**Background**

A wholesaler of pool equipment wants a cordless tracked pool cleaner for owners of private pools. It will be sold through garden-centre chains that reopen its price every year. Owners now vacuum by hand or drag a mains cable through the water. They want to drop a machine in, lift it out clean and put it on a shelf.

**Goals**

- Clean the floor, walls and waterline of pools of up to 50 m², loosening film as well as collecting loose dirt.
- Move 10 m³ of water an hour and run 1.8 hours on one charge.
- Hold back everything over 0.2 mm and store at least 3 litres of dirt. The owner empties it by hand, without tools.
- Drain by itself when lifted. The lifting point must take 160 N, the machine still being full of water.
- Let a dealer change the parts that rub on the pool with hand tools.

**Constraints**

- 40,000 a year, at a middle price.
- No more than 430 mm long, 460 mm wide and 285 mm high, to fit the shelf carton.
- No more than 9 kg dry.
- Sealed to IP68 at a depth of 2 m.
- Chlorinated or salt water, and strong sun on the pool's edge.
- It must cross floor drains that stand up to 8 mm proud.
- A 12 mm test finger must not reach the pump's rotor, whether the machine is closed or open for emptying.
- The maker is a plastics moulder with its own assembly line. Its moulds can have straight slides but no unscrewing cores. Assembly is by hand, with screwdrivers and small presses.

## Design

**What the pool asks for**

10 m³/h is 2.8 l/s. I allow 0.03 bar for the filter and passages. At 2 m, everything electrical sees 0.2 bar. The handle sees 160 N. On a wall, the tracks must carry the machine's weight in water, and something must press them on.

**Keeping water out of the right places**

1. **A flooded hull round one sealed box.** A sealed hull would displace over 10 litres and float an 8 kg machine. Separate pods for motors and battery would need more cables and seals under water. One box holds the pack, board and both track motors, and its cover holds the pump motor. Only three shafts pass out, each through two lip seals.
   - The box is glass-filled PP, 3.5 mm thick. Its pit floor sees about 0.43 × 0.02 MPa × 84² / 3.5² = 5 MPa at 2 m.
   - A 3 mm silicone cord is squeezed to 2.3 mm, under fourteen screws.
   - The start button moves a magnet 5 mm toward a Hall sensor inside the box, so it needs no hole.

**Moving the water and catching the dirt**

2. **An axial pump that blows upward.** At 2,800 rpm and 0.3 m of head, the specific speed is 2,800 × √0.00278 / 0.306^0.75 = 360. That is axial territory; a radial wheel suits values under about 100. The impeller has three blades of 45 mm pitch in a 54 mm duct. They would advance 2.1 m/s without slip, and the flow needs 1.3 m/s. The jet pushes the machine onto the wall with 2.8 kg/s × 1.3 m/s = 3.6 N.

3. **Filter before pump.** With the pump first, leaves would reach the impeller. Water enters a belly slot, lifts a flap and drops its dirt in a basket behind the motor box. The basket holds 1.08 × 2.5 × 1.45 dm less its throat and a notch in its front, about 3.6 litres. Woven polyester panels with 180 micron openings are moulded in, flush inside. The flap falls shut when the pump stops.

4. **A lid that seals on the basket.** A rib under the lid lands on the basket's rim, so dirt can't pass round the mesh. The lid hinges at the tail and opens 130°. One finger lifts the latch, and the basket lifts out.

**Driving and scrubbing with two motors**

5. **One ring gear for track and brush.** A separate brush motor would add a shaft and two more seals. Instead each front wheel has 67 inner teeth. A 15-tooth pinion drives it, and a second one takes power off to that side's brush.
   - Each 10 W gearmotor gives 0.45 N m at 100 rpm. Times 4.47, less a tenth for losses, that is 1.8 N m at the wheel.
   - I estimate 0.2 N m for a brush, or 0.9 N m at the wheel. The rest gives 0.9 / 0.079 m = 11 N a side.
   - Drag at 0.18 m/s is about ½ × 1,000 × 0.107 m² × 0.18² = 2 N, and I expect only a few newtons of weight in water.
   - The tooth load is 0.45 / 0.015 = 30 N. An acetal bush in the box's spigot carries it just behind the pinion, so the seals don't.

6. **Tracks without a tensioner.** Each EPDM loop is moulded 8 mm shorter than its path. The stretch gives 8/897 × 10 MPa × 140 mm² = 12 N in each run. Above about 24 N of pull the slack run goes loose, and a stalled motor can reach 3.2 N m / 0.079 m = 40 N, so the track may jump teeth. Either the motor drivers' 2 A limit must come down, or the loops must be moulded at least 13 mm short, and more as EPDM slackens with time.

7. **Brushes that just touch.** They are 110 mm across and bend their soft PVC fins 0.5 mm on the floor. Each half follows its own track. The middle 19 mm has no fins, and relies on the next pass.

**Getting from floor to wall and over drains**

8. **A tail inside the tracks' circle.** The machine turns about its rear axle as the nose climbs. The track ribs reach 90 mm from that axle, and the three tail rollers 88.2 mm, so the tracks keep their grip. The hard belly is 10 mm above the floor, and the rollers 5 mm, so the rollers lift the tail over a proud drain. The belly's screw heads sit in cups in its 3 mm cover; on the cover's face they would hang down to 7 mm and scrape on an 8 mm drain. Two foam floats in the nose lift it with about 2 × 0.25 litres, or 5 N.

**Lifting it out**

9. **Handle forward, drains aft.** A handle over the middle would lift the hull level and keep the water below the drains in. Lifted near the nose, the tail hangs low, and two flaps there open four windows of 43 × 16 mm. The handle is part of the deck: a ribbed bar 34 mm wide over a 122 mm opening. 160 N at its middle gives 4,880 N mm over about 180 mm³, or 27 MPa; ASA takes about 45. The load goes on through six deck screws into the shell, then eight into the side frames and eight into the tub.

**Battery, boards and leads**

10. **Twelve cells.** 11.1 V × 12 Ah is 133 Wh. All motors at full rating draw 65 W, which empties the pack in 2.0 hours. Twelve cheaper cells of 2.3 Ah would give 102 Wh, or 1.6 hours. Fifteen of those would cover it, but add about 150 g and need a wider pit or a third layer, which would reach the board. So I take twelve of 3.0 Ah, and expect the tracks to draw full power only on walls.
    - Only the charging and light leads leave the box, through M12 sockets. Other wires stay inside and end in plugs on the board.
    - Gap filler leads the pump motor's heat into the wetted wall of its tower.

**Making it at 40,000 a year**

- *ABS, moulded:* tub, side frames, bottom cover, wheels and duct. ASA goes where the sun reaches: shell, deck, lid and covers.
- *Acetal, moulded:* pinions, wheel bushes and rollers. The brush pinions' bushes are HDPE, which doesn't swell in water.
- *Shape:* walls are mostly 2.5 to 3.5 mm, with 0.6 to 1° of draft. Where mould halves shut on each other, faces lean 3.5°, so the deck needs no slides.
- *Cap:* moulded plain and then tapped, since there are no unscrewing cores.
- *Tracks and gasket:* pressed rubber. *Mesh:* die-cut. *Motor brackets:* stamped stainless steel.
- *Bought:* motors, pack, seals, sockets, pins and 94 screws of six kinds.

**Assembly and service**

1. Fit rollers, skirts, bottom cover and drain flaps to the tub.
2. Build and close the sealed box, add impeller and duct, and test it for leaks.
3. Set the box in and fit the side frames. Their sockets line up its spigots and so set the gear centres; then tighten its feet.
4. Snap the brushes in from below, and fit pinions and floats.
5. Lower the shell with its deck, screw it down, and plug in two leads through the basket's bay.
6. Add grille, basket, lid and cap, then wheels, tracks and covers.

To change brushes, take off the wheel covers, tracks, front wheels and two brush pinions; both halves pull out downward. The grille prises off to clear the impeller.

**Check against the brief**

- *Size:* met, 387 × 418 × 256 mm within 430 × 460 × 285.
- *Mass:* met, 8 kg of the 9 allowed.
- *50 m²:* 11 m/min × 0.27 m × 108 min sweeps 320 m², six times the floor. To be tested, since it depends on the route.
- *Walls and waterline:* to be tested. At a friction of about 0.5, the jet's 3.6 N alone carries only 2 N; suction under the belly must help. If it doesn't carry the rest, the floats must grow.
- *Film:* to be tested. If fins bent 0.5 mm don't loosen it, they must be longer or stiffer.
- *10 m³/h:* to be tested. The hull's seams have no seals, so some water bypasses the slot.
- *1.8 hours:* met with a new pack, even at full power: 65 W × 1.8 h takes 117 Wh, and the pack holds 12 × 3.7 V × 3.0 Ah = 133 Wh. Once an eighth of that is lost to age, full power falls short, so the real draw must be measured and the cells' fade asked of their maker. The 3.0 Ah cells make it a dearer pack.
- *Dirt:* 3 litres met, with about 3.6, emptied without tools. 0.2 mm is missed: the mesh's 180 microns hold it back, but water drawn in at the hull's seams, which are up to 0.5 mm wide, and at the latch's two slots, which stand about 3 mm open, isn't filtered. Soft strips must close both on the pump's suction side, with flap vents at the top that let out trapped air, which would float the machine, and shut under the pump's suction (wet mesh would hold the air in). That costs more hand work. Where the strips run, how hard they press and where the vents sit has still to be worked out; what still leaks past, and whether all the air gets out, has to be tested. The model below has neither strips nor vents, and can't be released without them.
- *160 N lift:* met in the handle, at 27 MPa of about 45; the shell's screw cups are to be tested. *Draining:* to be timed.
- *2 m, IP68:* met in the box's walls. The widest, its cover, sees about 0.75 × 0.02 × 87² / 3.5² = 9 MPa, perhaps twice that at the tower's opening, and the material takes about 70. The shaft seals are to be tested.
- *8 mm drains:* met, with 2 mm to spare. The belly is 10 mm above the floor, and its eight screw heads, 2.9 mm high, lie within the 3 mm cover.
- *Test finger:* met from above. The grille's largest hole is 9.8 mm across, its other openings pass less, and the rotor lies 20 mm below. With the lid open it isn't shown yet: the duct's bars are about 10 mm apart, which lets the finger's tapered tip in, and the blades start 6 mm above them. If a trial finger touches, the bars must stand closer.
- *Dealer service:* met with hand tools. Tracks and brushes come off as above, skirts and rollers once the bottom cover's eight screws are out.
- *Chlorine, salt and sun:* to be tested. The three 304 springs are the likeliest to pit, and must become 316. Chlorine also attacks acetal, so the pinions and bushes need a long soak.
- *Price:* not costed, which must be done before release. 94 screws are a lot of hand work.

design.py (build123d, millimetres) builds the pieces and their assembly, and ends with product, the parts list, where each made piece names the folder of its shop programs. Its other words: bodies: what moves as one, the first standing still; joins: how the copies of a body hold; joints: a tree, each at 0 in the pose drawn; after: joints that move first; holds_by: the pair that keeps a setting, or hand, or load; stops: copies that meet at the end of a range; couples: gears, screws, belts and cables; rolls: how it runs on the floor; springs: their two ends; cables: drawn only; order: each copy with the way it comes from, and how far; show: about six seconds of the product at work; comes_out: pulls right out; along: threaded on before the wire is fixed; in_place: wound, tied or threaded where it sits; carries: the load of its use; yearly: how many are made in a year; spec: the ratings, loads, sizes and flows of such a product; drives: what moves each axis; tools: tool points with their payload. Part 1 of 3:

FILE: design.py
"""Cordless tracked pool cleaner. x runs forward, y to the left, z up from the pool floor."""

import math
from functools import cache

from build123d import *


SIDES = (-1, 1)
DRAFT, FINE_DRAFT, SHUT_OFF = 1, 0.6, 3.5  # the last for edges at which the mould's halves shut on each other
WALL, SKIN = 3, 2.5
CORNER_R, ROOT_R = 1.5, 0.7  # inside corners between walls, and at the roots of ribs and bosses
SUB, CUT = Mode.SUBTRACT, Mode.INTERSECT

# Thread-forming screws: nominal size -> pilot hole, clearance hole, boss
PILOT, CLEAR, BOSS = {2.9: 2.3, 3.5: 2.7, 4.2: 3.3}, {2.9: 3.3, 3.5: 3.9, 4.2: 4.6}, {2.9: 6, 3.5: 7.2, 4.2: 8.4}

# Running gear
WHEELBASE, AXLE_Z = 205, 90
AXLE_X = WHEELBASE / 2
TRACK_Y, TRACK_W = 183, 40
BELT_IN, BELT_OUT, RIB_R = 77.5, 81, AXLE_Z
RIBS, RIM_TEETH = 64, 70
TOOTH_PITCH = 2 * WHEELBASE / (2 * RIBS - RIM_TEETH)
PITCH_R = RIM_TEETH * TOOTH_PITCH / (2 * math.pi)
RIM_ROOT, TRACK_SHORT = 72.8, 8
TRACK_RUN = WHEELBASE - TRACK_SHORT / 2
WHEEL_Y, WHEEL_W, WHEEL_WEB, HUB_W = 163.5, 34, 22.5, 27.5
SPOKES, HOOK_R, HOOK_W, BARB, BARB_RAMP = 4, 58, 14, 0.7, 0.4
STUB_D, BUSH_D, STUB_END = 24, 29.6, 191.5
COVER_Y, COVER_R, COVER_H, COVER_DOME, PETALS = 198, 77, 11, 740, 5
COVER_GATE_Y = COVER_R - 0.6  # a land on the rim, under the track's edge, in which the gate mark lies sunk
WAIST_R, WAIST_TIP, WAIST_H = 80.5, 72, 76.5
TOWER_W, TOWER_Y, TOWER_WALL, TOWER_HOOKS, TOWER_HOOK_W, TOWER_BARB = 24, 196, 2.2, (-61, 31), 19, 0.9
TOWER_CATCH, TEETH_PASS = 184, 70
WHEEL_TURN = {1: -90 + 23 * 360 / RIM_TEETH, -1: -90 + 28 * 360 / RIM_TEETH}

# Ring gear and pinions
MODULE, RING_TEETH, PINION_TEETH, SHIFT, BACKLASH = 2, 67, 15, 0.3, 0.3
GEAR_CENTRES = MODULE * (RING_TEETH - PINION_TEETH) / 2
GEAR_RATIO = RING_TEETH / PINION_TEETH
PINION_Y, PINION_W, JOURNAL_D, JOURNAL_L, SLEEVE_D, SLEEVE_KEY = 166, 15, 14, 16, 18, 3
DRIVE_X, DRIVE_D, DRIVE_FLAT, DRIVE_SEAT = AXLE_X - GEAR_CENTRES, 8, 3, 12

# Brushes
BRUSH_ANGLE = -43
BRUSH_X = AXLE_X + GEAR_CENTRES * math.cos(math.radians(BRUSH_ANGLE))
BRUSH_Z = AXLE_Z + GEAR_CENTRES * math.sin(math.radians(BRUSH_ANGLE))
BRUSH_R, FINS, FIN_RINGS, RING_L = 55, 24, 5, 27
BRUSH_Y, PLUG_R, PLUG_RIM = 3, 38, 6
BRUSH_END = BRUSH_Y + 2 * PLUG_RIM + FIN_RINGS * RING_L
TUBE_D, TUBE_WALL, HEX_AF, HEX_PLAY, HEX_L, BRUSH_PIN = 68, 3, 11.8, 0.3, 18, 6
HANGER_Z, HANGER_SCREW_Y, HANGER_SET, FORK_MOUTH, FORK_SLIT = 122, 11, -4, 5.2, 22

# Tub and side frames
TUB_Y, TUB_R, FLOOR_Z, TUB_REAR_Z, TUB_SIDE_Z, HOOD_R, TUB_FRONT_X = 146, 82.5, 13, 83, 80, 57.5, 154
FRAME_Y, FRAME_TOP, FRAME_NOSE_R = 157.5, 143, 75
FRAME_SCREWS = [(-158, 60), (-45, 30), (45, 30), (108, 117)]
NOSE_SCREW_Y, NOSE_SCREW_Z, NOSE_TAB_X = 151.5, 119, TUB_FRONT_X - 1.15
INTAKE_X, INTAKE_L, INTAKE_W, THROAT_Z, THROAT_STEP = -74, 22, 150, 45, 8
GUIDE_PLAY, GUIDE_KNEE, GUIDE_HIGH, SIDE_GUIDES, FRONT_GUIDE_Y, REAR_GUIDE_Y = 0.6, 52, 78, (-125, -70), 70, 13
ROLLER_X, ROLLER_D, ROLLER_W, ROLLER_PIN, ROLLER_YS = -125, 20, 9, 4, (-85, 0, 85)  # inside the tracks' outline, so that the tracks keep their grip as the nose climbs a wall
ROLLER_Z = FLOOR_Z + ROLLER_PIN / 2 + 0.1
BELLY_X, BELLY_Y = (-135, -18), 140
BELLY_CUP = (11, 1.3)  # across, and the thickness under a screw's head: the cups keep the heads within the bottom cover, clear of proud drains
BELLY_SCREWS = [(x, s * y) for x in (-118, -26) for y in (45, 122) for s in SIDES]
SKIRT_X, SKIRT_L, FRONT_SKIRT_X, FRONT_SKIRT_L = -104, 254, -40, 48
FRONT_SKIRT_Y = (SKIRT_L - FRONT_SKIRT_L) / 2
DRAIN_Y, DRAIN_W, DRAIN_X, DRAIN_Z, DRAIN_SWING = 70, 103, -181.8, 66, 60  # the hinge is sunk into the tail, so that its screws' heads stay off the pool's floor
KNUCKLE_Y, KNUCKLE_W, DRAIN_SCREW_Y, DRAIN_RIBS, DRAIN_RIB_PITCH = 43, 9, 31.3, 6, 18.4
DRAIN_PAD_X, KEEPER_T = DRAIN_X - 1.7, 1.6
GATE_ROOM = 0.8  # in the tub, for the gate marks of the drain flaps and the bottom cover
FLOAT_X, FLOAT_Y, FLOAT_Z, FLOAT_SIZE, FLOAT_PEG = 116, 78, 126.5, (46, 104, 56), 28

# Body: the roof line is three tangent arcs (radius, heading at the end)
ROOF_START, ROOF_HEADING, ROOF_ARCS = (-186, 85), 88, [(103, 50), (230, 18), (500, 0)]
BODY_Y, HEEL_Z, SILL_Z = 161, 85.5, 126
NOSE_X, NOSE_LEAN, NOSE_CURVE, NOSE_BOW, NOSE_CORNER = 175, 0.17, 0.003, 6, 30
GATE_FLAT = 0.4  # a land for the gate at the foot of the nose
CREASE_Z, CREASE_RISE = 177, 17
OPENING_Y, SEAM_X, GAP = 145.4, -30, 0.4
LID_LAP, LEDGE_X, LEDGE_Z = 3, -39, 115
SHELL_SCREWS = [(-148, 108), (0, 135), (128, 135)]
DECK_SCREWS = [(x, s * y) for x, y in ((-12, 135), (72, 135), (100, 91)) for s in SIDES]
CUP_DEPTH = 13
LIGHT_Z, LIGHT_L, LIGHT_W = 169, 57, 10

# Deck: ridge rows are (x, half width, height over the roof); trough rows are (x, panel edge, panel depth, groove's inner and outer foot, groove depth, ridge's edge)
RIDGE_ROWS = [(-45, 98, -4), (-10, 93, 0.8), (30, 88, 5), (76, 84, 7.6), (115, 83, 7.5), (150, 83, 6)]
RIDGE_CROWN = 5.5
TROUGH_ROWS = [(-45, 59, 3.6, 65.5, 73.5, 8, 82.5), (-10, 55, 4.8, 61.5, 68.5, 9.6, 77), (35, 50, 6.5, 56, 61.5, 12.3, 69), (85, 44, 8.5, 50, 55, 15, 61)]
PANEL_END, HANDLE_X, HANDLE_Z, HANDLE_HALF, WINDOW_X = 51, 76, 245, 61, (110, 133.5)
FLANGE_Z, FLANGE_W = 193, 274
PUMP_X, GRILLE_D, GRILLE_Z, GRILLE_TILT = 13, 68, 237.5, 7.5
GRILLE_FOOT, TONGUE_W, TONGUE_ROOT, TONGUE_BARB = 216, 6, 226, 0.9
WELL_X, WELL_Y, WELL_D, WELL_Z, WELL_BEVEL = 43, 110, 33, 233.5, 1
LINER_Z, LINER_TOP = 204, 236
LINER_SCREWS = [(x, s * 76) for x in (66, 92) for s in SIDES]
BUTTON_L, BUTTON_W, BUTTON_TOP, BUTTON_TRAVEL = 27, 24, 239.5, 5
BUTTON_FLANGE, BUTTON_TIP, BUTTON_SEAT, BUTTON_SPRING_L, GUIDE_SCREW, MAGNET = 2, 184.5, 206, 16, 24.5, (6, 3)
GUIDE_TOP = WELL_Z - SKIN - BUTTON_FLANGE - BUTTON_TRAVEL
CAP_D, CAP_H, CAP_THREAD, CAP_FLUTES, SOCKET_FLANGE = 31, 16, 24, 24, 2
CAP_PITCH, CAP_TAPPED, CAP_BORE, TETHER_X, SOCKET_D, SOCKET_L = 1.5, 9.5, 13.5, WELL_X - 22, 20, 15

# Lid, latch and basket
HINGE_X, HINGE_Z, HINGE_PIN, LID_SWING = -176.5, 97, 4, 130
LID_LENGTH, GROOVE_DEPTH, PANEL_DEPTH, SEAM_GAP = 225, 8.6, 4, 0.5
LID_HEEL = [(-185.8, 84.4), (-183.2, 83)]  # a bevel that swings half a millimetre clear of the tub's rim
LATCH_X, LATCH_Z, LATCH_PIN, LATCH_SWING, LATCH_CHEEK, CHEEK_T, POCKET_Z, POCKET_HALF = -35.5, 210.5, 3, 15, 48, 4, 199, 59.2
STRIKE, STRIKE_TOP, CATCH_ANGLE, CATCH, CATCH_PLAY, SLOT_X = (-28.2, 200), 208, 30, 2.5, 0.45, -37.2
LATCH_SPRING_X, LATCH_SPRING_Y, LATCH_SPRING_Z, LATCH_SPRING_L = -50, 41, POCKET_Z + 2.8, 11
BASKET_X, BASKET_L, BASKET_W, BASKET_R, BASKET_Z = -99, 108, 250, 11, 33
BASKET_DRAFT, BASKET_WALL, BASKET_RIM, BASKET_BELOW, NOTCH_Z = 1.7, 2.2, 6, 14, 180
PANE_W, PANE_PITCH, MESH, MESH_LAP = 51, 56, 0.3, 3.5
FLAP_X, FLAP_Z, FLAP_PIN, FLAP_LUG_Y, FLAP_SWING, CLIP_T, FLAP_HEEL = -54.5, 78, 4, 68, 70, 5.2, 9.5

# Sealed motor box and what it holds
BOX_X, BOX_L, BOX_W, BOX_R, BOX_WALL, BOX_TOP = 30, 87, 262, 10, 3.5, 115
SHELF_Z, PIT_Z, PIT_W, DECK_Z, FOOT_Z = 60, 27, 120, 68, FLOOR_Z + WALL
BOX_FLANGE, BOX_SCREW_OUT, CORD, CORD_OUT, GROOVE = 14.5, 9.7, 3, 3.5, (3.9, 2.3)
BOX_CORNER = (BOX_R + BOX_SCREW_OUT) * math.sqrt(0.5) - BOX_R
BOX_SCREWS = [(BOX_X + s * (BOX_L / 2 + BOX_SCREW_OUT), y) for s in SIDES for y in (-81, -27, 27, 81)] + [(BOX_X, s * (BOX_W / 2 + BOX_SCREW_OUT)) for s in SIDES]
BOX_SCREWS += [(BOX_X + k * (BOX_L / 2 + BOX_CORNER), s * (BOX_W / 2 + BOX_CORNER)) for s in SIDES for k in SIDES]
BOX_FEET = [(BOX_X + x, s * 48) for x in (-30, 30) for s in SIDES]
MOTOR_Y, MOTOR_D, MOTOR_L, MOTOR_PCD, MOTOR_NOSE, BRACKET_T = 126, 36, 68, 28, (16, 8), 1
BRACKET_SCREWS = [(4, 104), (22, 104)]
SEAL_Y, SEAL_D, SEAL_W, SPIGOT_D, SPIGOT_END, SHAFT_BUSH_D = 135, 18, 5, 24, 162, 19
BATTERY_X, BATTERY_SIZE, BATTERY_PAD, BATTERY_PAD_Y = 28, (70, 113, 38.5), (30, 20, 4), 37
TRAY_SCREWS = [(x, s * 73) for x in (-4, 22) for s in SIDES]
BOARD_X, BOARD_Z, BOARD_SIZE, BOARD_T = 9.5, 76, (41, 128), 1.6
BOARD_HOLES = [(x, y) for x in (-16, 16) for y in (-59.5, 59.5)]
TOWER_TOP, PUMP_FACE, PUMP_D, PUMP_L, PUMP_EAR, PUMP_SHAFT, PUMP_FLAT, PUMP_SEAL_D = 174, 162, 42, 55, 27.5, 6, 2.5, 16
PUMP_SEAL_Z, FILLER_Z, FILLER_ANGLE = TOWER_TOP + 1, (118, 158), 130
DUCT_Z, DUCT_D, DUCT_EAR, IMPELLER_Z, IMPELLER_SEAT, BLADES = 190, 54, 33.5, 195, 13, 3
FINGER_TOP, SENSOR_D, SENSOR_L, HOLDER_T, HOLDER_REACH = 176, 12, 20, 2, 19
SENSOR_TOP = FINGER_TOP - 2
LATCH_SPRING, BUTTON_SPRING = (5.5, 0.5), (13, 0.8)  # outside, wire
BULKHEADS, BULKHEAD_D, BULKHEAD_H, BULKHEAD_L = {"Charger": (4, 92), "Light": (4, -88)}, 16, 14, 12
LEAD_PLUG_D, LEAD_PLUG_IN, LEAD_PLUG_L = 12, 7, 34
PLUGS = {"battery": (13.5, 0), "right motor": (15.5, -40), "left motor": (15.5, 40), "pump": (-15, 22), "charger": (-14.5, 44), "button": (-16, -48), "light": (-16, -36)}


def tan(degrees):
    return math.tan(math.radians(degrees))


def polar(r, degrees, centre=(0, 0)):
    return centre[0] + r * math.cos(math.radians(degrees)), centre[1] + r * math.sin(math.radians(degrees))


def post(d, root, tip, at=(0, 0), draft=DRAFT):
    """A round post along z, d across at its tip and wider toward its root."""
    h = abs(tip - root)
    base = Plane((*at, root), x_dir=(1, 0, 0), z_dir=(0, 0, tip - root))
    return Solid.make_cone(d / 2 + h * tan(draft), d / 2, h, base) if draft else Solid.make_cylinder(d / 2, h, base)


def pilot(screw, mouth, floor, at=(0, 0)):
    """A deep pilot hole, with draft for its core pin."""
    return post(PILOT[screw] - abs(floor - mouth) * tan(FINE_DRAFT), mouth, floor, at, FINE_DRAFT)


def rod(d, start, end, draft=0):
    """A round post between any two points."""
    way = Vector(end) - Vector(start)
    return post(d, 0, way.length, draft=draft).moved(Plane(start, z_dir=way).location)


def block(x0, x1, y0, y1, z0, z1):
    return Solid.make_box(abs(x1 - x0), abs(y1 - y0), abs(z1 - z0), Plane((min(x0, x1), min(y0, y1), min(z0, z1))))


def pad(length, width, radius, root, tip, at=(0, 0), draft=DRAFT):
    """A rounded rectangle of that size at its root, which narrows toward its tip (or widens, with a negative draft)."""
    with BuildPart() as p:
        for z, less in ((root, 0), (tip, abs(tip - root) * tan(draft))):
            with BuildSketch(Plane((*at, z))):
                if radius:
                    RectangleRounded(length - 2 * less, width - 2 * less, radius - less)
                else:
                    Rectangle(length - 2 * less, width - 2 * less)
        loft(ruled=True)
    return p.part


def turned(*points):
    """A body of revolution about z from (radius, z) corners."""
    return Solid.revolve(Face(Wire.make_polygon([(r, 0, z) for r, z in points])), 360, Axis.Z)


def across(outline, y0, y1):
    """A side outline, given as (x, z) corners or as a wire at y = 0, drawn out from y0 to y1."""
    wire = outline if isinstance(outline, Wire) else Wire.make_polygon([(x, 0, z) for x, z in outline])
    return Solid.extrude(Face(wire).moved(Pos(0, y0, 0)), (0, y1 - y0, 0))


def lengthwise(points, x0, x1):
    """An end outline of (y, z) corners, drawn out from x0 to x1."""
    return Solid.extrude(Face(Wire.make_polygon([(x0, y, z) for y, z in points])), (x1 - x0, 0, 0))


def path(points, place=lambda a, b: (a, 0, b)):
    """A closed wire of lines through points; an entry of two points is an arc through the first to the second."""
    edges, here = [], points[0]
    for step in [*points[1:], points[0]]:
        if isinstance(step[0], tuple):
            edges.append(Edge.make_three_point_arc(place(*here), place(*step[0]), place(*step[1])))
            here = step[1]
        elif math.dist(here, step) > 1e-6:
            edges.append(Edge.make_line(place(*here), place(*step)))
            here = step
    return Wire(edges)


def level(z):
    return lambda x, y: (x, y, z)


def between(a, b):
    return Solid.make_loft([a, b], ruled=True)


def shifted(points, by):
    """An open line of corners, moved square to itself: to its right for a positive distance."""
    normals = [((b[1] - a[1]) / math.dist(a, b), (a[0] - b[0]) / math.dist(a, b)) for a, b in zip(points, points[1:])]
    pairs = zip(points, [normals[0], *normals], [*normals, normals[-1]])
    return [tuple(p[i] + by * (m[i] + n[i]) / (1 + m[0] * n[0] + m[1] * n[1]) for i in (0, 1)) for p, m, n in pairs]


def both_sides(half):
    return [(-y, z) for y, z in reversed(half)] + list(half)


def inside_corners(part, where=lambda edge: True):
    """Those sharp inside edges of a part that pass the test."""
    sides = {}
    for face in part.faces():
        for edge in face.edges():
            sides.setdefault(edge, []).append(face)
    normals = {edge: [face.normal_at(edge @ 0.5) for face in faces] for edge, faces in sides.items() if len(faces) == 2 and edge.length > 0.01 and where(edge)}
    return [edge for edge, (a, b) in normals.items() if a.cross(b).dot(edge % 0.5) < 0 and a.get_angle(b) > 30]


def rounded_end(solid, end, radius):
    """A solid with the edges of its lowest (0) or highest (-1) face rounded."""
    return solid.fillet(radius, solid.faces().sort_by(Axis.Z)[end].edges())


def rooted(feature, z, radius=ROOT_R):
    """A rib or boss that stands on a level face at z, with the fillet round its root."""
    box = feature.bounding_box()
    under = z + math.copysign(1, z - box.center().Z)
    base = block(box.min.X - 5, box.max.X + 5, box.min.Y - 5, box.max.Y + 5, z, under)
    whole = feature + base
    return whole.fillet(radius, inside_corners(whole, at_height(z))) - base


def at_height(*heights):
    """The test for edges that lie level at one of these heights."""
    return lambda edge: any(all(abs((edge @ t).Z - z) < 0.01 for t in (0, 0.5, 1)) for z in heights)


# ---------------------------------------------------------------- outer form of the body


def roof(s, below=0):
    """The point (x, z) that lies s along the roof line from the heel, and so far below it."""
    (x, z), heading = ROOF_START, ROOF_HEADING
    for radius, last in ROOF_ARCS:
        turn = min(max(math.degrees(s / radius), 0), heading - last)
        x, z = polar(radius, heading - turn + 90, polar(radius, heading - 90, (x, z)))
        s, heading = s - math.radians(turn) * radius, heading - turn
        if heading > last + 1e-9:
            break
    return polar(below, heading - 90, polar(s, heading, (x, z)))


def roof_z(x, below=0):
    low, high = -20, 500
    for _ in range(40):
        mid = (low + high) / 2
        low, high = (mid, high) if roof(mid, below)[0] < x else (low, mid)
    return roof(low, below)[1]


@cache
def under_roof(below, half=230):
    """All that lies under the roof line, lowered by so much."""
    points, s, heading = [roof(-100, below), roof(0, below)], 0, ROOF_HEADING
    for radius, last in ROOF_ARCS:
        run = radius * math.radians(heading - last)
        points.append((roof(s + run / 2, below), roof(s + run, below)))
        s, heading = s + run, last
    end = roof(s + 150, below)
    return across(path([*points, end, (end[0], points[0][1])]), -half, half)


def nose_x(y, z, inset=0):
    rise = z - SILL_Z
    return NOSE_X - NOSE_LEAN * rise - NOSE_CURVE * rise**2 - NOSE_BOW * (y / 130) ** 2 - inset * math.hypot(1, NOSE_LEAN + 2 * NOSE_CURVE * rise)


def side_y(z, inset=0):
    """The upright part of the flank, behind the track."""
    return BODY_Y - (z - HEEL_Z) * tan(DRAFT) - inset


def flank_y(x, z, inset=0):
    """The leaning part of the flank. It meets the upright part in a crease that rises toward the nose."""
    forward = (1 + math.tanh(x / 55)) / 2
    crease, lean = CREASE_Z + CREASE_RISE * forward, 0.26 - 0.12 * forward
    rise = z - crease
    lost = lean * rise + 0.0012 * rise**2 if rise > 0 else -30 * lean * (1 - math.exp(rise / 30))
    return side_y(crease) - lost - inset * 1.03


@cache
def hull(inset):
    """Nose and flanks as one smooth body, without the roof."""
    sections = []
    for z in range(70, 271, 25):
        y = flank_y(nose_x(150, z), z, inset)
        x, reach = nose_x(y, z, inset), NOSE_CORNER - inset
        a, b = (nose_x(y - reach, z, inset), y - reach), (x - reach, flank_y(x - reach, z, inset))
        front = [(nose_x(a[1] * k, z, inset), a[1] * k) for k in (0.25, 0.5, 0.7, 0.84, 0.93)]
        corner = [tuple((1 - t) ** 2 * a[i] + 2 * t * (1 - t) * (x, y)[i] + t * t * b[i] for i in (0, 1)) for t in (0, 1 / 6, 2 / 6, 0.5, 4 / 6, 5 / 6, 1)]
        flank = [(u := b[0] + (-215 - b[0]) * k, flank_y(u, z, inset)) for k in (0.03, 0.07, 0.14, 0.25, 0.37, 0.5, 0.62, 0.75, 0.87, 1)]
        half = front + corner + flank
        points = [(u, -v, z) for u, v in reversed(half)] + [(nose_x(0, z, inset), 0, z)] + [(u, v, z) for u, v in half]
        if not sections:
            steps = [sum(map(math.dist, points[:k], points[1 : k + 1])) for k in range(len(points))]
        sections.append(Wire([Edge.make_spline(points, parameters=steps), Edge.make_line(points[-1], points[0])]))
    return Solid.make_loft(sections)


def between_tracks(inset):
    return lengthwise(both_sides([(side_y(275, inset), 275), (side_y(60, inset), 60)]), -230, 230)


@cache
def body(inset):
    """The closed form of the body, from which the shell is cut."""
    with BuildPart() as p:
        add(hull(inset))
        add(under_roof(inset), mode=CUT)
        if not inset:
            fillet([e for e in p.edges() if e.geom_type == GeomType.BSPLINE and e.bounding_box().max.Z > 80], 3)
        add(between_tracks(inset), mode=CUT)
    return p.part


@cache
def opening(gap):
    """The shell's top opening, which deck and lid fill; its tongue holds the frame of the handle's window."""
    sections = []
    for z, less in ((70, gap), (270, gap + 200 * tan(0.8))):
        half = [(-230, OPENING_Y), (105, OPENING_Y), (110, 79), (142, 53)]
        line = shifted(half + [(x, -y) for x, y in reversed(half)], less)
        with BuildSketch(Plane.XY.offset(z)) as s:
            Polygon(*reversed(line), align=None)
            for corner, radius in zip(half[1:], (20 - less, 10 + less, 9 - less)):
                fillet([v for v in s.vertices() if math.dist((v.X, abs(v.Y)), corner) < 2 * less + 0.1], radius)
        sections.append(s.sketch.face().outer_wire())
    return between(*sections)


def sill(drop=0):
    """All that lies under the shell's lower edge."""
    return across([(-240, HEEL_Z - drop), (-135, HEEL_Z - drop), (-95, SILL_Z - drop), (240, SILL_Z - drop), (240, -40), (-240, -40)], -230, 230)


def light_slot(grow, draft=0):
    with BuildPart() as p:
        with BuildSketch(Plane.YZ.offset(135)):
            with Locations((0, LIGHT_Z)):
                SlotOverall(LIGHT_L + 2 * grow, LIGHT_W + 2 * grow, rotation=90)
        extrude(amount=75, taper=draft)
    return p.part


def nose_layer(outer, inner):
    """A layer that follows the middle of the nose."""
    rows = [[(nose_x(0, z, inset), 0, z) for z in range(SILL_Z, 215, 11)] for inset in (outer, inner)]
    edges = [Edge.make_spline(rows[0]), Edge.make_line(rows[0][-1], rows[1][-1]), Edge.make_spline(rows[1][::-1]), Edge.make_line(rows[1][0], rows[0][0])]
    return across(Wire(edges), -20, 20)


def shell_seat_y(z):
    return side_y(z, 0.4)


def rib_slots():
    """Where the handle's two ribs pass into the shell's front cups."""
    return [pad(4.8, 9.2, 0, 250, LINER_TOP - 0.2, (x, y - math.copysign(5, y)), SHUT_OFF) for x, y in DECK_SCREWS[-2:]]


def make_shell():
    layer = under_roof(SKIN) - under_roof(SKIN + 2.8)
    seats = [((x, y), roof_z(x) - CUP_DEPTH) for x, y in DECK_SCREWS]
    with BuildPart() as p:
        add(body(0))
        add([body(WALL), opening(0), sill(), light_slot(0), block(NOSE_X - GATE_FLAT, 200, -60, 60, 100, 140)], mode=SUB)
        fillet(inside_corners(p.part, lambda edge: edge.length > 10), CORNER_R)
        # Ledges that carry the deck, with their screw cups
        with BuildPart():
            add([layer & block(-23, 82, s * 130.5, s * 147.2, 200, 260) for s in SIDES])
            add([layer & block(97, 111, s * 85, s * 104, 200, 260) for s in SIDES])
            add([post(12.6, 250, seat - SKIN, at) & under_roof(SKIN + 1) for at, seat in seats])
            add([post(8, 250, seat, at) for at, seat in seats] + [post(CLEAR[3.5], 250, 200, at, 0) for at, seat in seats] + rib_slots(), mode=SUB)
        # The lid's edges lap over a ledge on each side
        add((under_roof(SKIN + 0.3) - under_roof(2 * SKIN + 0.3)) & (opening(-SKIN) - opening(LID_LAP)) & block(-200, LEDGE_X, -200, 200, LEDGE_Z, 260))
        # Two tabs hang under the nose, and are screwed to the side frames
        add([pad(3.9, 11.3, 0, 175, NOSE_SCREW_Z - 5.3, (NOSE_TAB_X, s * NOSE_SCREW_Y), FINE_DRAFT) & body(WALL / 2) for s in SIDES])
        add([rod(CLEAR[3.5], (148, s * NOSE_SCREW_Y, NOSE_SCREW_Z), (158, s * NOSE_SCREW_Y, NOSE_SCREW_Z)) for s in SIDES], mode=SUB)
        # Spot-faced screw holes, and the way in for the hinge pins, behind the wheels
        add([rod(HINGE_PIN + 0.8, (HINGE_X, s * FRAME_Y, HINGE_Z), (HINGE_X, s * 170, HINGE_Z)) for s in SIDES], mode=SUB)
        add([rod(d, (x, s * y, z), (x, s * 170, z)) for x, z in SHELL_SCREWS for s in SIDES for d, y in ((CLEAR[3.5], 150), (8, shell_seat_y(z)))], mode=SUB)
    return p.part


def make_light_window():
    with BuildPart() as p:
        add(nose_layer(0.2, WALL + 0.5) & light_slot(0, 0.8))
        add(nose_layer(WALL + 0.08, WALL + 1.4) & light_slot(3.5))  # bonding flange
        add(nose_layer(1.7, WALL + 3) & light_slot(-1.4, 0.8), mode=SUB)
    return p.part


def make_status_light():
    with BuildPart() as p:
        add(nose_layer(WALL + 1.42, WALL + 6) & light_slot(1.5))
    return p.part


# ---------------------------------------------------------------- deck


@cache
def trough(inset):
    sections = []
    for x, edge, panel, inner, outer, deep, ridge in TROUGH_ROWS:
        half = [(edge, -panel), (inner, -deep), (outer, -deep), (ridge, 0), (ridge + (ridge - outer) * 25 / deep, 25)]
        sections.append(Wire.make_polygon([(x, y, roof_z(x) + z) for y, z in shifted(both_sides(half), inset)]))
    end = HANDLE_X + inset
    return Solid.make_loft(sections) & across([(-60, 190), (end - 2, 190), (end + 0.8, 280), (-60, 280)], -130, 130)


@cache
def deck_form(inset):
    """The deck as a solid: the roof, a crowned ridge that rises to the handle, and the trough that runs under it."""
    sections = []
    for x, half, high in RIDGE_ROWS:
        z = roof_z(x) + high - inset * 1.03
        points = [(-half, z), ((0, z + RIDGE_CROWN), (half, z)), (half + 40, z - 16), (-half - 40, z - 16)]
        sections.append(path(points, lambda y, z: (x, y, z)))
    with BuildPart() as p:
        add(under_roof(inset))
        add(Solid.make_loft(sections))
        add(block(SEAM_X - 8 - inset, 200, -200, 200, 180 - inset, 290), mode=CUT)
        add(trough(inset), mode=SUB)
        add(hull(inset), mode=CUT)
    return p.part


def seam_x(z):
    return SEAM_X + 0.5 + (z - 226) * tan(DRAFT)


def behind_seam(shift):
    return across([(-240, 60), (seam_x(60) + shift, 60), (seam_x(290) + shift, 290), (-240, 290)], -230, 230)


def under_handle(rear):
    return lengthwise(both_sides([(HANDLE_HALF, HANDLE_Z), (HANDLE_HALF + (HANDLE_Z - 190) * tan(SHUT_OFF), 190)]), rear, HANDLE_X + 6)


def flange_span(grow=0):
    """The width of the deck's rear flange, which narrows downward."""
    return pad(400, FLANGE_W + 2 * (grow + (250 - FLANGE_Z) * tan(SHUT_OFF)), 0, 250, 180, draft=SHUT_OFF)


def hook_notch(side, length, grow=0):
    return pad(length, CHEEK_T + 3.6 + 2 * grow, 0, FLANGE_Z, STRIKE_TOP, (SEAM_X, side * LATCH_CHEEK), SHUT_OFF)


def handle_openings():
    with BuildPart() as p:
        with BuildSketch(Plane.XY.offset(190)):
            Polygon((PANEL_END, -52), (HANDLE_X - 0.6, -65), (HANDLE_X - 0.6, 65), (PANEL_END, 52), align=None)
            with BuildSketch(mode=Mode.PRIVATE) as window:
                Polygon((WINDOW_X[0], -61), (WINDOW_X[1], -46), (WINDOW_X[1], 46), (WINDOW_X[0], 61), align=None)
                fillet(window.vertices(), 3)
            add(window.sketch)
        extrude(amount=80)
        add(under_handle(HANDLE_X - 3))
    return p.part


def strike_face():
    """A strike from the side: a ramp leads the hook down to its lowest edge, and the hook catches under the face that rises from there."""
    return [(seam_x(STRIKE_TOP), STRIKE_TOP), STRIKE, polar(CATCH + 0.8, CATCH_ANGLE, STRIKE)]


def grille_seat(grow, z):
    """The bore that takes the grille, from above down to z."""
    return post(GRILLE_D + 0.3 + 2 * grow - 2 * (GRILLE_FOOT - z) * tan(FINE_DRAFT), 250, z, (PUMP_X, 0), FINE_DRAFT)


def well_bevel(y):
    """The bevel on a well's rim, which follows the deck up the ridge's flank."""
    ring = lambda r: [polar(r, 15 * k, (WELL_X, y)) for k in range(24)]
    tops = [max(point.Z for point, _ in deck_form(0).find_intersection_points(Axis((*at, 0), (0, 0, 1)))) for at in ring(WELL_D / 2)]
    rows = [(-WELL_BEVEL, [WELL_Z + 1] * 24), (-WELL_BEVEL, [z - 2.5 for z in tops]), (3 * WELL_BEVEL, [z + 2.5 for z in tops]), (4 * WELL_BEVEL, [255] * 24)]
    return Solid.make_loft([Wire([Edge.make_spline([(*at, z) for at, z in zip(ring(WELL_D / 2 + grow), heights)], periodic=True)]) for grow, heights in rows], ruled=True)


def make_deck():
    inside = deck_form(SKIN / 2)
    hidden = lambda edge: inside.is_inside(edge.center())
    with BuildPart() as p:
        add(deck_form(0))
        add(deck_form(SKIN), mode=SUB)
        add(behind_seam(0), mode=SUB)
        add(opening(GAP), mode=CUT)
        fillet(inside_corners(p.part, hidden), SKIN / 2)
        # Rear flange, and the grille's collar, which stiffens the deck round the hole
        x0, x1 = seam_x(FLANGE_Z), seam_x(250)
        flange = across([(x0, FLANGE_Z), (x0 + WALL - 1, FLANGE_Z), (x1 + WALL, 250), (x1, 250)], -150, 150)
        add([flange & inside & flange_span(), grille_seat(SKIN, GRILLE_FOOT - SKIN) & inside])
        fillet(inside_corners(p.part, hidden), ROOT_R)
        # Ribs in the handle, with small radii that don't sink its face
        ribs = [pad(2, 127, 0, 260, HANDLE_Z, (x, 0), FINE_DRAFT) for x in (87, 96)]
        ribs += [pad(2.6, 25, 0, 260, LINER_TOP + 0.2, (DECK_SCREWS[-1][0], s * 76.3), FINE_DRAFT) for s in SIDES]  # these lead the handle's load into the front bosses
        ribs += [pad(2.2, 64, 0, 260, LINER_TOP + 0.2, (x, s * 96), FINE_DRAFT) for x in (81, 91.5) for s in SIDES]
        add(inside & (Part() + ribs))
        fillet(inside_corners(p.part, hidden), 0.4)
        # Wells of the button and the charging socket
        add(inside & Compound([Location((WELL_X, s * WELL_Y, 0), (0, 0, -90 * s)) * post(WELL_D + 2 * SKIN - 1, 255, WELL_Z - SKIN, draft=4) for s in SIDES]))
        fillet(inside_corners(p.part, hidden), ROOT_R)
        add([rounded_end(post(WELL_D - 1, 255, WELL_Z, (WELL_X, s * WELL_Y), 4), 0, ROOT_R) for s in SIDES], mode=SUB)
        add([well_bevel(s * WELL_Y) for s in SIDES], mode=SUB)
        # The flange has a notch and a strike for each hook of the latch
        for s in SIDES:
            ramp, edge, end = strike_face()
            add(hook_notch(s, 20), mode=SUB)
            add(across([ramp, edge, end, (end[0] + 0.6, 235), (seam_x(235), 235)], -60, 60) & pad(200, CHEEK_T + 4, 0, 235, FLANGE_Z, (0, s * LATCH_CHEEK), FINE_DRAFT) & inside)
        add(handle_openings(), mode=SUB)
        # The walls that meet the liner
        walls = [pad(37, 2.6, 0, 260, LINER_TOP + 0.2, (HANDLE_X + 19.5, s * 64), FINE_DRAFT) for s in SIDES]
        walls += [pad(26, 2.6, 0, 260, LINER_TOP + 0.2, (HANDLE_X - 7, s * 66), FINE_DRAFT) for s in SIDES]
        add(inside & (Part() + walls))
        # The collar's ledge has two notches for the grille's tongues
        add([grille_seat(0, GRILLE_FOOT), grille_seat(0, 210) & pad(TONGUE_W + 1, 90, 0, 220, 210, (PUMP_X, 0))], mode=SUB)
        with BuildSketch(Plane.XY.offset(210)):
            with Locations((WELL_X, -WELL_Y)):
                SlotOverall(BUTTON_L + 0.8, BUTTON_W + 0.8)
            with Locations((WELL_X, WELL_Y)):
                Circle(SOCKET_D / 2 + 0.2)
            with Locations((PUMP_X, 0)):
                Circle(GRILLE_D / 2 - 2)
            with Locations((TETHER_X, WELL_Y)):
                Circle(1)
        extrude(amount=50, mode=SUB)
        # Screw bosses
        bosses = [(3.5, at, roof_z(at[0]) - CUP_DEPTH, 9.5 if at[0] < HANDLE_X else 13.5) for at in DECK_SCREWS] + [(3.5, at, LINER_TOP, 11.5 if at[0] < HANDLE_X else 14) for at in LINER_SCREWS]
        bosses += [(2.9, (WELL_X + s * GUIDE_SCREW, -WELL_Y), GUIDE_TOP, roof_z(WELL_X + s * GUIDE_SCREW) - SKIN - GUIDE_TOP) for s in SIDES]
        add([post(BOSS[d], 260, z, at, FINE_DRAFT) & inside for d, at, z, deep in bosses])
        add([pilot(d, z, z + deep, at) for d, at, z, deep in bosses], mode=SUB)
    return p.part


def liner_cup(inset):
    rims = []
    for z, grow in ((LINER_Z + inset, 0), (250, 1)):
        rear, front, wide, narrow = PANEL_END - SKIN - 0.8 * grow + inset, WINDOW_X[1] + 3 + grow - inset, 56 + 13 * grow - inset, 47 + 9 * grow - inset
        half = [(rear, wide - 5), (HANDLE_X, wide), (WINDOW_X[0] + 3, wide), (front, narrow)]
        rims.append(Wire.make_polygon([(x, y, z) for x, y in half] + [(x, -y, z) for x, y in reversed(half)]))
    cup = between(*rims) - post(GRILLE_D + 2 * SKIN + 1 + 2 * inset, LINER_Z - 1, 251, (PUMP_X, 0), FINE_DRAFT)  # the rear wall passes round the grille's collar
    return rounded_end(cup, 0, CORNER_R + SKIN - inset)


def liner_backing(side):
    """Where the deck's trough cuts into the liner's side, this keeps the wall at its thickness."""
    ends = [[(63, 52.5, 210), (63, 54.5, 210), (59.5, 66.6, LINER_TOP - 2), (59.5, 60, LINER_TOP - 2)], [(HANDLE_X, 56, 210), (HANDLE_X, 57, 210), (HANDLE_X + 1, 64, LINER_TOP - 2), (HANDLE_X + 1, 62, LINER_TOP - 2)]]
    return between(*(Wire.make_polygon([(x, side * y, z) for x, y, z in end]) for end in ends))


def make_handle_liner():
    with BuildPart() as p:
        add(liner_cup(0) & block(0, 200, -100, 100, 190, LINER_TOP))
        add([pad(44, 26, 4, LINER_TOP, LINER_TOP - SKIN, (81, s * 69)) for s in SIDES])  # screw flanges
        fillet(inside_corners(p.part, at_height(LINER_TOP - SKIN)), ROOT_R)
        add([liner_backing(s) for s in SIDES])
        add(liner_cup(SKIN), mode=SUB)
        add(deck_form(SKIN + 0.25), mode=CUT)
        add([post(CLEAR[3.5], 220, 250, at, 0) for at in LINER_SCREWS], mode=SUB)
    return p.part


def over_grille(below):
    """All that lies over the grille's slanted face, lowered by so much; the origin is on the pump's axis."""
    z = GRILLE_Z - below
    return across([(-80, z - 80 * tan(GRILLE_TILT)), (80, z + 80 * tan(GRILLE_TILT)), (80, 300), (-80, 300)], -80, 80)


def tongue_slits(grow=0):
    return [pad(3.3 + 2 * grow, GRILLE_D + 8, 0, 209, TONGUE_ROOT, (s * (TONGUE_W / 2 + 1.1), 0), SHUT_OFF) for s in SIDES]


def make_grille():
    with BuildPart() as p:
        with BuildSketch(Plane.XY.offset(225)):
            for r in (GRILLE_D / 2 - 1, 19.2, 6.6):
                Circle(r)
                Circle(DUCT_D / 2 + 0.5 if r > 30 else r - 1.7, mode=SUB)
            with PolarLocations(17, 8):
                Rectangle(23, 1.6)
        extrude(amount=25)
        add(over_grille(0), mode=SUB)
        add(over_grille(WALL), mode=CUT)
        add(post(GRILLE_D - 0.7, GRILLE_FOOT, 249, draft=FINE_DRAFT) - post(GRILLE_D - 5.3, GRILLE_FOOT, 249, draft=FINE_DRAFT) - over_grille(0))
        chamfer(max((e for e in p.edges() if e.center(CenterOf.MASS).Z > 230), key=lambda e: e.length), 1)
        # Two slit tongues snap under the deck's collar; their barbs' backs slope, so that the grille can be prised off to clear the impeller
        r, catch = GRILLE_D / 2, GRILLE_FOOT - SKIN - 0.1
        tongue = turned((r - 2.25, GRILLE_FOOT), (r, GRILLE_FOOT), (r + 0.03, catch), (r + TONGUE_BARB, catch - 0.6), (r + TONGUE_BARB, catch - 1.1), (r - 0.8, catch - 3.6), (r - 2.15, catch - 3.6))
        add(tongue & pad(TONGUE_W + 0.4, 90, 0, GRILLE_FOOT, 205))
        add(tongue_slits(), mode=SUB)
    return p.part


def cap_blank():
    r = CAP_D / 2
    with BuildPart() as p:
        add(turned((0, CAP_H), (r - 5, CAP_H - 0.6), (r - 1.6, CAP_H - 2.6), (r - 1, CAP_H - 4), (r - 0.8, 0), (0, 0)))
        add([post(CAP_THREAD - CAP_PITCH - 0.2, 0, CAP_BORE, draft=FINE_DRAFT), post(CAP_THREAD - CAP_PITCH, 0, 1.2, draft=45)], mode=SUB)
        with PolarLocations(r - 1, CAP_FLUTES):
            add(post(1.6, 0, CAP_H - 4.5))
        add(post(3, CAP_H - 1, CAP_H + 1))  # the tether's eye turns on this stud, under a head that is heat-staked on it
    return p.part


def make_cap():
    with BuildPart() as p:
        add(cap_blank())
        add(post(CAP_THREAD, 0, CAP_TAPPED, draft=0), mode=SUB)  # M24 x 1.5
    return p.part


def make_button():
    """Stands on z = 0 at its magnet."""
    top, flange = BUTTON_TOP - BUTTON_TIP, WELL_Z - SKIN - BUTTON_TIP
    with BuildPart() as p:
        with BuildSketch(Plane.XY.offset(flange - BUTTON_FLANGE)):
            SlotOverall(BUTTON_L + 4, BUTTON_W + 4)
        extrude(amount=BUTTON_FLANGE)
        with BuildSketch(Plane.XY.offset(flange)):
            SlotOverall(BUTTON_L, BUTTON_W)
        extrude(amount=top - flange, taper=DRAFT)
        fillet(p.faces().sort_by(Axis.Z)[-1].edges(), 1.8)
        with BuildSketch(Plane.XY.offset(flange - BUTTON_FLANGE)):
            SlotOverall(BUTTON_L - 4, BUTTON_W - 4)
        extrude(amount=top - flange, taper=DRAFT, mode=SUB)
        # Stem with four guide ribs, whose ends seat the spring
        add(post(9, top - 1, 0, draft=FINE_DRAFT))
        with PolarLocations(0, 2, angular_range=180):
            add(pad(15, 2, 0, top - 1, BUTTON_SEAT + BUTTON_SPRING_L - BUTTON_TIP, draft=FINE_DRAFT))
        fillet(inside_corners(p.part, at_height(top - BUTTON_FLANGE)), ROOT_R)
        add([post(MAGNET[0] + 0.15, 0, MAGNET[1], draft=0), post(4.4, MAGNET[1], top - 2, draft=FINE_DRAFT)], mode=SUB)
    return p.part


def make_button_guide():
    """Screwed under the deck, it keeps button and spring captive there. Its plate is the button's stop, and its cup drains through the floor."""
    with BuildPart() as p:
        with BuildSketch(Plane.XY.offset(GUIDE_TOP)):
            SlotCenterToCenter(2 * GUIDE_SCREW, 12)
            Circle(BUTTON_W / 2 + 2)
            with GridLocations(2 * GUIDE_SCREW, 1, 2, 1):
                Circle(CLEAR[2.9] / 2, mode=SUB)
        extrude(amount=-SKIN)
        add(post(19, GUIDE_TOP - SKIN, BUTTON_SEAT - SKIN, draft=FINE_DRAFT))
        add([post(14.8, GUIDE_TOP, BUTTON_SEAT, draft=FINE_DRAFT), post(14.8, GUIDE_TOP, GUIDE_TOP - 0.8, draft=45), post(10.2, BUTTON_SEAT, BUTTON_SEAT - SKIN, draft=0)], mode=SUB)
        with PolarLocations(0, 2, 45, 180):
            add(pad(14, 3, 0, BUTTON_SEAT, BUTTON_SEAT - SKIN, draft=0), mode=SUB)
    return p.part


# ---------------------------------------------------------------- lid and latch

LID_STATIONS = [-6 + (LID_LENGTH + 14) * k / 14 for k in range(15)]


def lid_half(s):
    """The lid's face across, as (y, height over the roof): a sunk panel between two grooves that fade toward the hinge."""
    left = max(s + 8, 0) / (LID_LENGTH + 8)
    inner, outer = 101.5 - 44 * left, 104 - 23 * left
    deep, panel = GROOVE_DEPTH * left**1.4, PANEL_DEPTH * left**1.6
    edge = OPENING_Y - GAP - (roof(s)[1] - 70) * tan(0.8)
    return [(inner, -panel), (inner + 0.28 * (outer - inner), -deep), (inner + 0.6 * (outer - inner), -deep), (outer, 0), (edge, 0)]


def flange_depth(s):
    return 15.5 - 4.2 * s / LID_LENGTH


@cache
def lid_form(inset, more=0, lap=0):
    """The lid as a solid, down to the edge of its side flanges and so much more; its sides are set in by the lap."""
    sections = []
    for s in LID_STATIONS:
        half = [(y, -h) for y, h in shifted(both_sides(lid_half(s)), inset)[5:]]
        edge, deep = half[-1][0] - inset - lap, flange_depth(s) + more
        edge_low = edge + (roof(s)[1] - roof(s, deep)[1]) * tan(0.8)
        points = both_sides([*half[:-1], (edge, half[-1][1]), (edge_low, deep)])
        sections.append(Wire.make_polygon([(roof(s, h)[0], y, roof(s, h)[1]) for y, h in points]))
    return Solid.make_loft(sections)


def latch_pocket(inset):
    """The recess of the latch, with a finger hollow behind it."""
    rims = []
    for z, grow, front, rear in ((POCKET_Z - inset, inset, -20, (-68, 38)), (235, inset + 0.8, -16, (-82, 32))):
        side = POCKET_HALF + (z - POCKET_Z) * tan(SHUT_OFF) - (grow - inset)
        half = [(front, side), (-47, side), (-63, 45), rear]
        rims.append(Wire.make_polygon([(x, y, z) for x, y in shifted(half + [(x, -y) for x, y in reversed(half)], grow)]))
    return between(*rims)


def basket_closure():
    """An unbroken rib under the lid that lands on the basket's rim. It is the lid's stop, and the pump's suction presses it down."""
    outer, inner = (pad(BASKET_L + 2 * out, BASKET_W + 2 * out, BASKET_R + out, 205, 125, draft=way * FINE_DRAFT) for out, way in ((7.3, 1), (4.7, -1)))
    slope = Matrix([[1, 0, 0, BASKET_X], [0, 1, 0, 0], [0.6, 0, 1, 0], [0, 0, 0, 1]])
    return (outer - inner).transform_geometry(slope) - under_basket_rim(-0.05)


def under_heel():
    return across([(-240, LID_HEEL[0][1]), *LID_HEEL, (0, LID_HEEL[1][1]), (0, 0), (-240, 0)], -230, 230)


def lid_room():
    """The hollow between the lid's side flanges and its front flange, with round corners."""
    room = (lid_form(SKIN, 4, LID_LAP) - across([(SEAM_X - 2.6, 200), (0, 200), (0, 235), (SEAM_X - 3.2, 235)], -150, 150)).solid()
    front = room.faces().sort_by(Axis.X)[-1].edges().sort_by(SortBy.LENGTH)[:-1]
    sides = room.edges().filter_by(lambda edge: edge.length > LID_LENGTH / 2 and abs(edge.center().Y) > 130).sort_by(Axis.Z)[-2:]
    return room.fillet(SKIN / 2, front + sides)

def make_lid():
    inside = lid_form(SKIN / 2, 20)
    with BuildPart() as p:
        add(lid_form(0))
        add(lid_room(), mode=SUB)
        add(basket_closure() & lid_form(SKIN / 2, 40))
        fillet(inside_corners(p.part, lambda edge: 3 < edge.length < 200 and edge.center().X < SEAM_X - 5), ROOT_R)
        add(latch_pocket(SKIN) & inside)
        add([rounded_end(latch_pocket(0), 0, SKIN / 2), under_roof(SKIN) - opening(GAP + LID_LAP)], mode=SUB)
        # Smaller radii round the pocket, and under the lap, which passes close over the shell's ledge
        fillet(inside_corners(p.part, lambda edge: abs(edge.center().Y) > 138 or abs(edge.center().Y) < 64 and edge.center().X < LEDGE_X and edge.center().Z > POCKET_Z - SKIN - 0.1 and not latch_pocket(SKIN / 2).is_inside(edge.center())), 0.5)
        fillet(inside_corners(p.part, at_height(POCKET_Z - SKIN)), 0.5)
        add(behind_seam(-SEAM_GAP), mode=CUT)
        add(under_heel(), mode=SUB)
        add(block(-240, LID_HEEL[0][0], -200, 200, 70, 100), mode=SUB)  # a land for the gate
        for s in SIDES:
            # Slots for the hooks, which end outside the rib, cradles for the springs, and pin holes
            add(block(SLOT_X, -20, s * (LATCH_CHEEK - CHEEK_T / 2 - 0.2), s * (LATCH_CHEEK + CHEEK_T / 2 + 0.2), POCKET_Z - SKIN - 1, POCKET_Z + 1), mode=SUB)
            add(rooted(pad(8.6, LATCH_SPRING[0] + 3.4, 0, POCKET_Z, POCKET_Z + 6, (LATCH_SPRING_X + 2.7, s * LATCH_SPRING_Y)), POCKET_Z, 0.4))
            add(pad(12, LATCH_SPRING[0] + 0.3, 0, POCKET_Z, POCKET_Z + 6, (LATCH_SPRING_X + 6, s * LATCH_SPRING_Y), -FINE_DRAFT), mode=SUB)
            add(rod(LATCH_PIN - 0.05, (LATCH_X, s * 55, LATCH_Z), (LATCH_X, s * 66, LATCH_Z)), mode=SUB)
            add(rod(HINGE_PIN + 0.3, (HINGE_X, s * 135, HINGE_Z), (HINGE_X, s * 150, HINGE_Z)), mode=SUB)
    return p.part


def make_lid_pad():
    with BuildPart() as p:
        for way in SIDES:
            ends = []
            for y, less in ((0, 0), (way * 62, 1.1)):
                face = [roof(s, SKIN - lid_half(s)[0][1] - 0.5 + less) for s in (80 + less, 120, 160 - less)]
                back = [roof(s, 22 - less) for s in (152 - less, 120, 88 + less)]
                ends.append(path([face[0], (face[1], face[2]), back[0], (back[1], back[2])], lambda x, z: (x, y, z)))
            add(between(*ends))
    return p.part


def paddle_z(x):
    return 222.3 + (x + 33.5) * tan(13)


def latch_cheek():
    """Side outline of a cheek. Its heel rests on the pocket's floor; its hook lies under the strike, and at full swing the hook's back meets the end of its slot.
    The finger works 26 from the pin and the hook only 13, and the strike's face lies square to the lid's way, so that lifting the lid doesn't wedge it."""
    under = polar(CATCH_PLAY, CATCH_ANGLE - 90, STRIKE)
    tip, root = polar(CATCH, CATCH_ANGLE, under), polar(-1, CATCH_ANGLE, under)
    front = [(-33.6, paddle_z(-33.6) - 2.2), (-33.2, LATCH_Z + 4.5), (LATCH_X + 3.8, LATCH_Z + 2), (-31.2, 205), root, tip, (tip[0] + 0.1, tip[1] - 1.3)]
    at = lambda z: polar(math.hypot(SLOT_X - LATCH_X, z - LATCH_Z), math.degrees(math.atan2(z - LATCH_Z, SLOT_X - LATCH_X)) + LATCH_SWING, (LATCH_X, LATCH_Z))
    back = [(-28, 195.4), (-31, 194.2), at(POCKET_Z - 4), at(POCKET_Z + 1.3)]
    return [(-57, paddle_z(-57) - 1), *front, *back, (-48, POCKET_Z + 1.2), (-51, POCKET_Z), (-54.5, POCKET_Z)]


def make_latch():
    with BuildPart() as p:
        with BuildSketch(Plane.XY.offset(200)) as plan:
            Polygon((-33.6, -57), (-33.6, 57), (-46.5, 59.3), (-61.5, 44.5), (-61.5, -44.5), (-46.5, -59.3), align=None)
            fillet(plan.vertices(), 2.5)
        extrude(amount=30)
        add(across([(x, paddle_z(x) - low) for x, low in ((-70, 0), (-25, 0), (-25, 2.8), (-70, 2.8))], -70, 70), mode=CUT)
        chamfer(max(p.faces(), key=lambda f: f.normal_at().Z).edges(), 1.2)
        # The front wall takes the springs' push, and the rear one stands behind the fingers
        x = LATCH_SPRING_X + LATCH_SPRING_L + 0.7
        add([pad(1.8, 2 * LATCH_CHEEK, 0, paddle_z(x) - 1, POCKET_Z + 0.6, (x, 0), FINE_DRAFT), pad(2, 2 * LATCH_SPRING_Y - 10, 0, paddle_z(-53) - 1, POCKET_Z + 2, (-53, 0), FINE_DRAFT)])
        for s in SIDES:  # cheeks, and ribs that keep the springs down
            y = s * LATCH_CHEEK
            add(across(latch_cheek(), y - 3, y + 3) & pad(120, CHEEK_T, 0, 223, 185, (-40, y), FINE_DRAFT))
            add(pad(8, 1.6, 0, paddle_z(x - 4) - 1.5, LATCH_SPRING_Z + 3, (x - 4, s * LATCH_SPRING_Y), FINE_DRAFT))
        add(rod(LATCH_PIN + 0.25, (LATCH_X, -70, LATCH_Z), (LATCH_X, 70, LATCH_Z)), mode=SUB)
    return p.part


# ---------------------------------------------------------------- tracks, wheels and their covers; z is the axle, pointing outboard


def on_track(tooth):
    """A tooth's place on the track's pitch line, counted from under the rear axle: its origin is on the line of the axles, and its x points out."""
    length = TRACK_RUN + math.pi * PITCH_R
    half, s = divmod(tooth * length / RIBS + 1e-9, length)
    return Rot(0, 0, 180 * half) * Pos(min(s, TRACK_RUN) - TRACK_RUN / 2, 0) * Rot(0, 0, math.degrees(max(s - TRACK_RUN, 0) / PITCH_R) - 90)


def make_track():
    """EPDM of 80 Shore A, drawn as it is moulded: 8 shorter than its way round the wheels. Stretched over them, it takes their pitch and pulls 12 N in each run."""
    half = TRACK_W / 2
    rib = between(*(Wire.make_polygon([(r, -t, -w), (r, t, -w), (r, t, w), (r, -t, w)]) for r, t, w in ((BELT_OUT - 0.4, 2.7, half - 0.3), (RIB_R, 0.9, half - 2.4))))
    with BuildPart() as p:
        with BuildSketch():
            SlotCenterToCenter(TRACK_RUN, 2 * BELT_OUT)
            SlotCenterToCenter(TRACK_RUN, 2 * BELT_IN, mode=SUB)
        extrude(amount=half, both=True)
        with BuildSketch(Plane.XY.offset(WHEEL_Y + 3 - TRACK_Y)):
            with Locations(*[on_track(k) for k in range(2 * RIBS)]):
                Polygon((RIM_ROOT + 1, -0.8), (BELT_IN + 0.3, -1.8), (BELT_IN + 0.3, 1.8), (RIM_ROOT + 1, 0.8), align=None)
        extrude(amount=WHEEL_W - 3)
        with Locations(*[on_track(2 * k) for k in range(RIBS)]):
            add(rib)
    return p.part


def toothed(count, flank, z):
    """A closed outline of teeth at height z. flank: (radius, half angle) from root to tip, two points for a line and three for an arc."""
    points = []
    for k in range(count):
        up, down = ([polar(r, 360 * k / count + way * a) for r, a in flank] for way in (-1, 1))
        if len(flank) == 2:
            points += [*up, *down[::-1]]
        else:
            points += [up[0], (up[1], up[2]), down[2], (down[1], down[0])]
    return path(points, level(z))


def involute(teeth, radii, thicker):
    """Half angles of a 20 degree tooth that is so much thicker than nominal at its pitch circle."""
    pitch = MODULE * teeth / 2
    base, roll = pitch * math.cos(math.radians(20)), lambda a: math.tan(a) - a
    half = (math.pi * MODULE / 2 + 2 * SHIFT * MODULE * tan(20) + thicker) / (2 * pitch) + roll(math.radians(20))
    return [(r, math.degrees(half - roll(math.acos(min(base / r, 1))))) for r in radii]


def ring_room(z0, z1):
    """The room inside the ring gear."""
    pitch, ends = MODULE * (RING_TEETH / 2 + SHIFT), []
    for z, more in ((z0, (z1 - z0) * tan(FINE_DRAFT)), (z1, 0)):
        radii = [pitch - 0.85 * MODULE + more, pitch + 0.3, pitch + 1.2 * MODULE + more]
        ends.append(toothed(RING_TEETH, involute(RING_TEETH, radii, BACKLASH / 2 + 2.2 * more), z))
    return between(*ends)


def pinion_teeth():
    pitch, ends = MODULE * (PINION_TEETH / 2 + SHIFT), []
    for z, less in ((0, 0), (PINION_W, PINION_W * tan(FINE_DRAFT))):
        radii = [pitch - 1.25 * MODULE - less, pitch - 0.2, pitch + 0.95 * MODULE - less]
        ends.append(toothed(PINION_TEETH, involute(PINION_TEETH, radii, -BACKLASH / 2 - 2.4 * less), z))
    return between(*ends)


def make_wheel():
    web = WHEEL_WEB + WALL
    with BuildPart() as p:
        add(post(2 * BELT_IN - 0.4, 0, SKIN, draft=0))
        ends = []
        for z, less in ((SKIN, 0), (WHEEL_W, (WHEEL_W - SKIN) * tan(FINE_DRAFT))):
            flank = [(r - less, math.degrees((t - less) / r)) for r, t in ((RIM_ROOT, 2.35), (BELT_IN - 0.05, 1.5))]
            ends.append(toothed(RIM_TEETH, flank, z).rotate(Axis.Z, 180 / RIM_TEETH))
        add(between(*ends))
        add([rounded_end(ring_room(0, WHEEL_WEB), -1, 0.5), rounded_end(post(2 * RIM_ROOT - 6, WHEEL_W, web), 0, CORNER_R)], mode=SUB)
        add([post(BUSH_D + 6, WHEEL_WEB, 0, draft=FINE_DRAFT), post(BUSH_D + 6, web, HUB_W)])
        fillet(inside_corners(p.part, lambda edge: math.hypot(edge.center().X, edge.center().Y) < BUSH_D), CORNER_R)
        # Four windows leave four spokes, each with a slot for a hook of the cover and two ribs
        with BuildSketch(Plane.XY.offset(WHEEL_WEB)) as windows:
            Circle(59)
            Circle(25, mode=SUB)
            with PolarLocations(0, 2, 45, 180):
                Rectangle(140, 30, mode=SUB)
            fillet(windows.vertices(), 3)
            with PolarLocations(HOOK_R - 2.5, SPOKES, 45):
                Rectangle(5.2, HOOK_W + 0.4)
        extrude(amount=WALL, mode=SUB)
        with PolarLocations(0, SPOKES, 45):
            add([rooted(pad(47, 2, 0, web, web + 4, (47, s * 12)), web) for s in SIDES])
        add([post(BUSH_D + 0.3, 0, HUB_W, draft=FINE_DRAFT), turned((0, 0), (BUSH_D / 2 + 1.2, 0), (BUSH_D / 2, 1.2), (0, 1.2))], mode=SUB)
    return p.part


def make_wheel_bush():
    top = STUB_END - WHEEL_Y
    with BuildPart() as p:
        add(post(BUSH_D + 8, -2.2, -0.2, draft=0))
        add(post(BUSH_D, -0.2, top, draft=FINE_DRAFT))
        add(post(STUB_D + 0.3, -2.2, top, draft=FINE_DRAFT), mode=SUB)
        add(block(-20, 20, -2.2, 2.2, -2.2, -1.2) + pad(29, 4.4, 0, -1.2, 1), mode=SUB)  # keyway for the stub's two lugs
    return p.part


def make_wheel_disc():
    with BuildPart() as p:
        Cylinder(21, WALL, align=(Align.CENTER, Align.CENTER, Align.MIN))
        chamfer(p.edges().sort_by(Axis.Z)[-1], 0.8)
        with GridLocations(14, 1, 2, 1):
            add(post(3, 0, -2.5, draft=2))
        add(post(CLEAR[4.2], -1, 4, draft=0), mode=SUB)
    return p.part


def snap_hook(r, root, seat):
    """A hook that hangs from z = root: its shoulder lands on a plate at z = seat, and its barb snaps behind it. The barb's back slopes, so that the cover can be prised off."""
    catch, lean = seat - WALL - 0.1, (root - seat) * tan(FINE_DRAFT)
    side = [(r - 1.9 - lean, root), (r + BARB + lean, root), (r + BARB, seat), (r, seat), (r, catch), (r + BARB, catch - BARB_RAMP), (r + BARB, catch - 0.8), (r - 0.8, catch - 3.2), (r - 1.75, catch - 3.2)]
    return across(side, -HOOK_W, HOOK_W) & pad(400, HOOK_W + 2 * lean, 0, root, catch - 4, draft=FINE_DRAFT)


def petal(inset):
    """One of the five recesses: an egg-shaped floor whose sides flare to a pointed mouth."""
    ends = []
    for z, tip, end, shoulder, wide, corner in ((4.5, 29, 61, 47, 13, 8), (11.5, 12.5, 72, 50, 24, 17)):
        z, tip, end, wide, corner = z - inset, tip - inset * 0.6, end + inset * 0.6, wide + inset * 0.6, corner + inset * 0.6
        nose, back = 2 + 4 * (z < 10) + inset * 0.3, end - corner**2 / 60 - 1.2
        points = [(tip + nose * 0.5, -nose), ((shoulder, -wide), (back, -corner)), ((end, 0), (back, corner)), ((shoulder, wide), (tip + nose * 0.5, nose)), ((tip, 0), (tip + nose * 0.5, -nose))]
        ends.append(path(points, level(z)))
    return between(*ends)
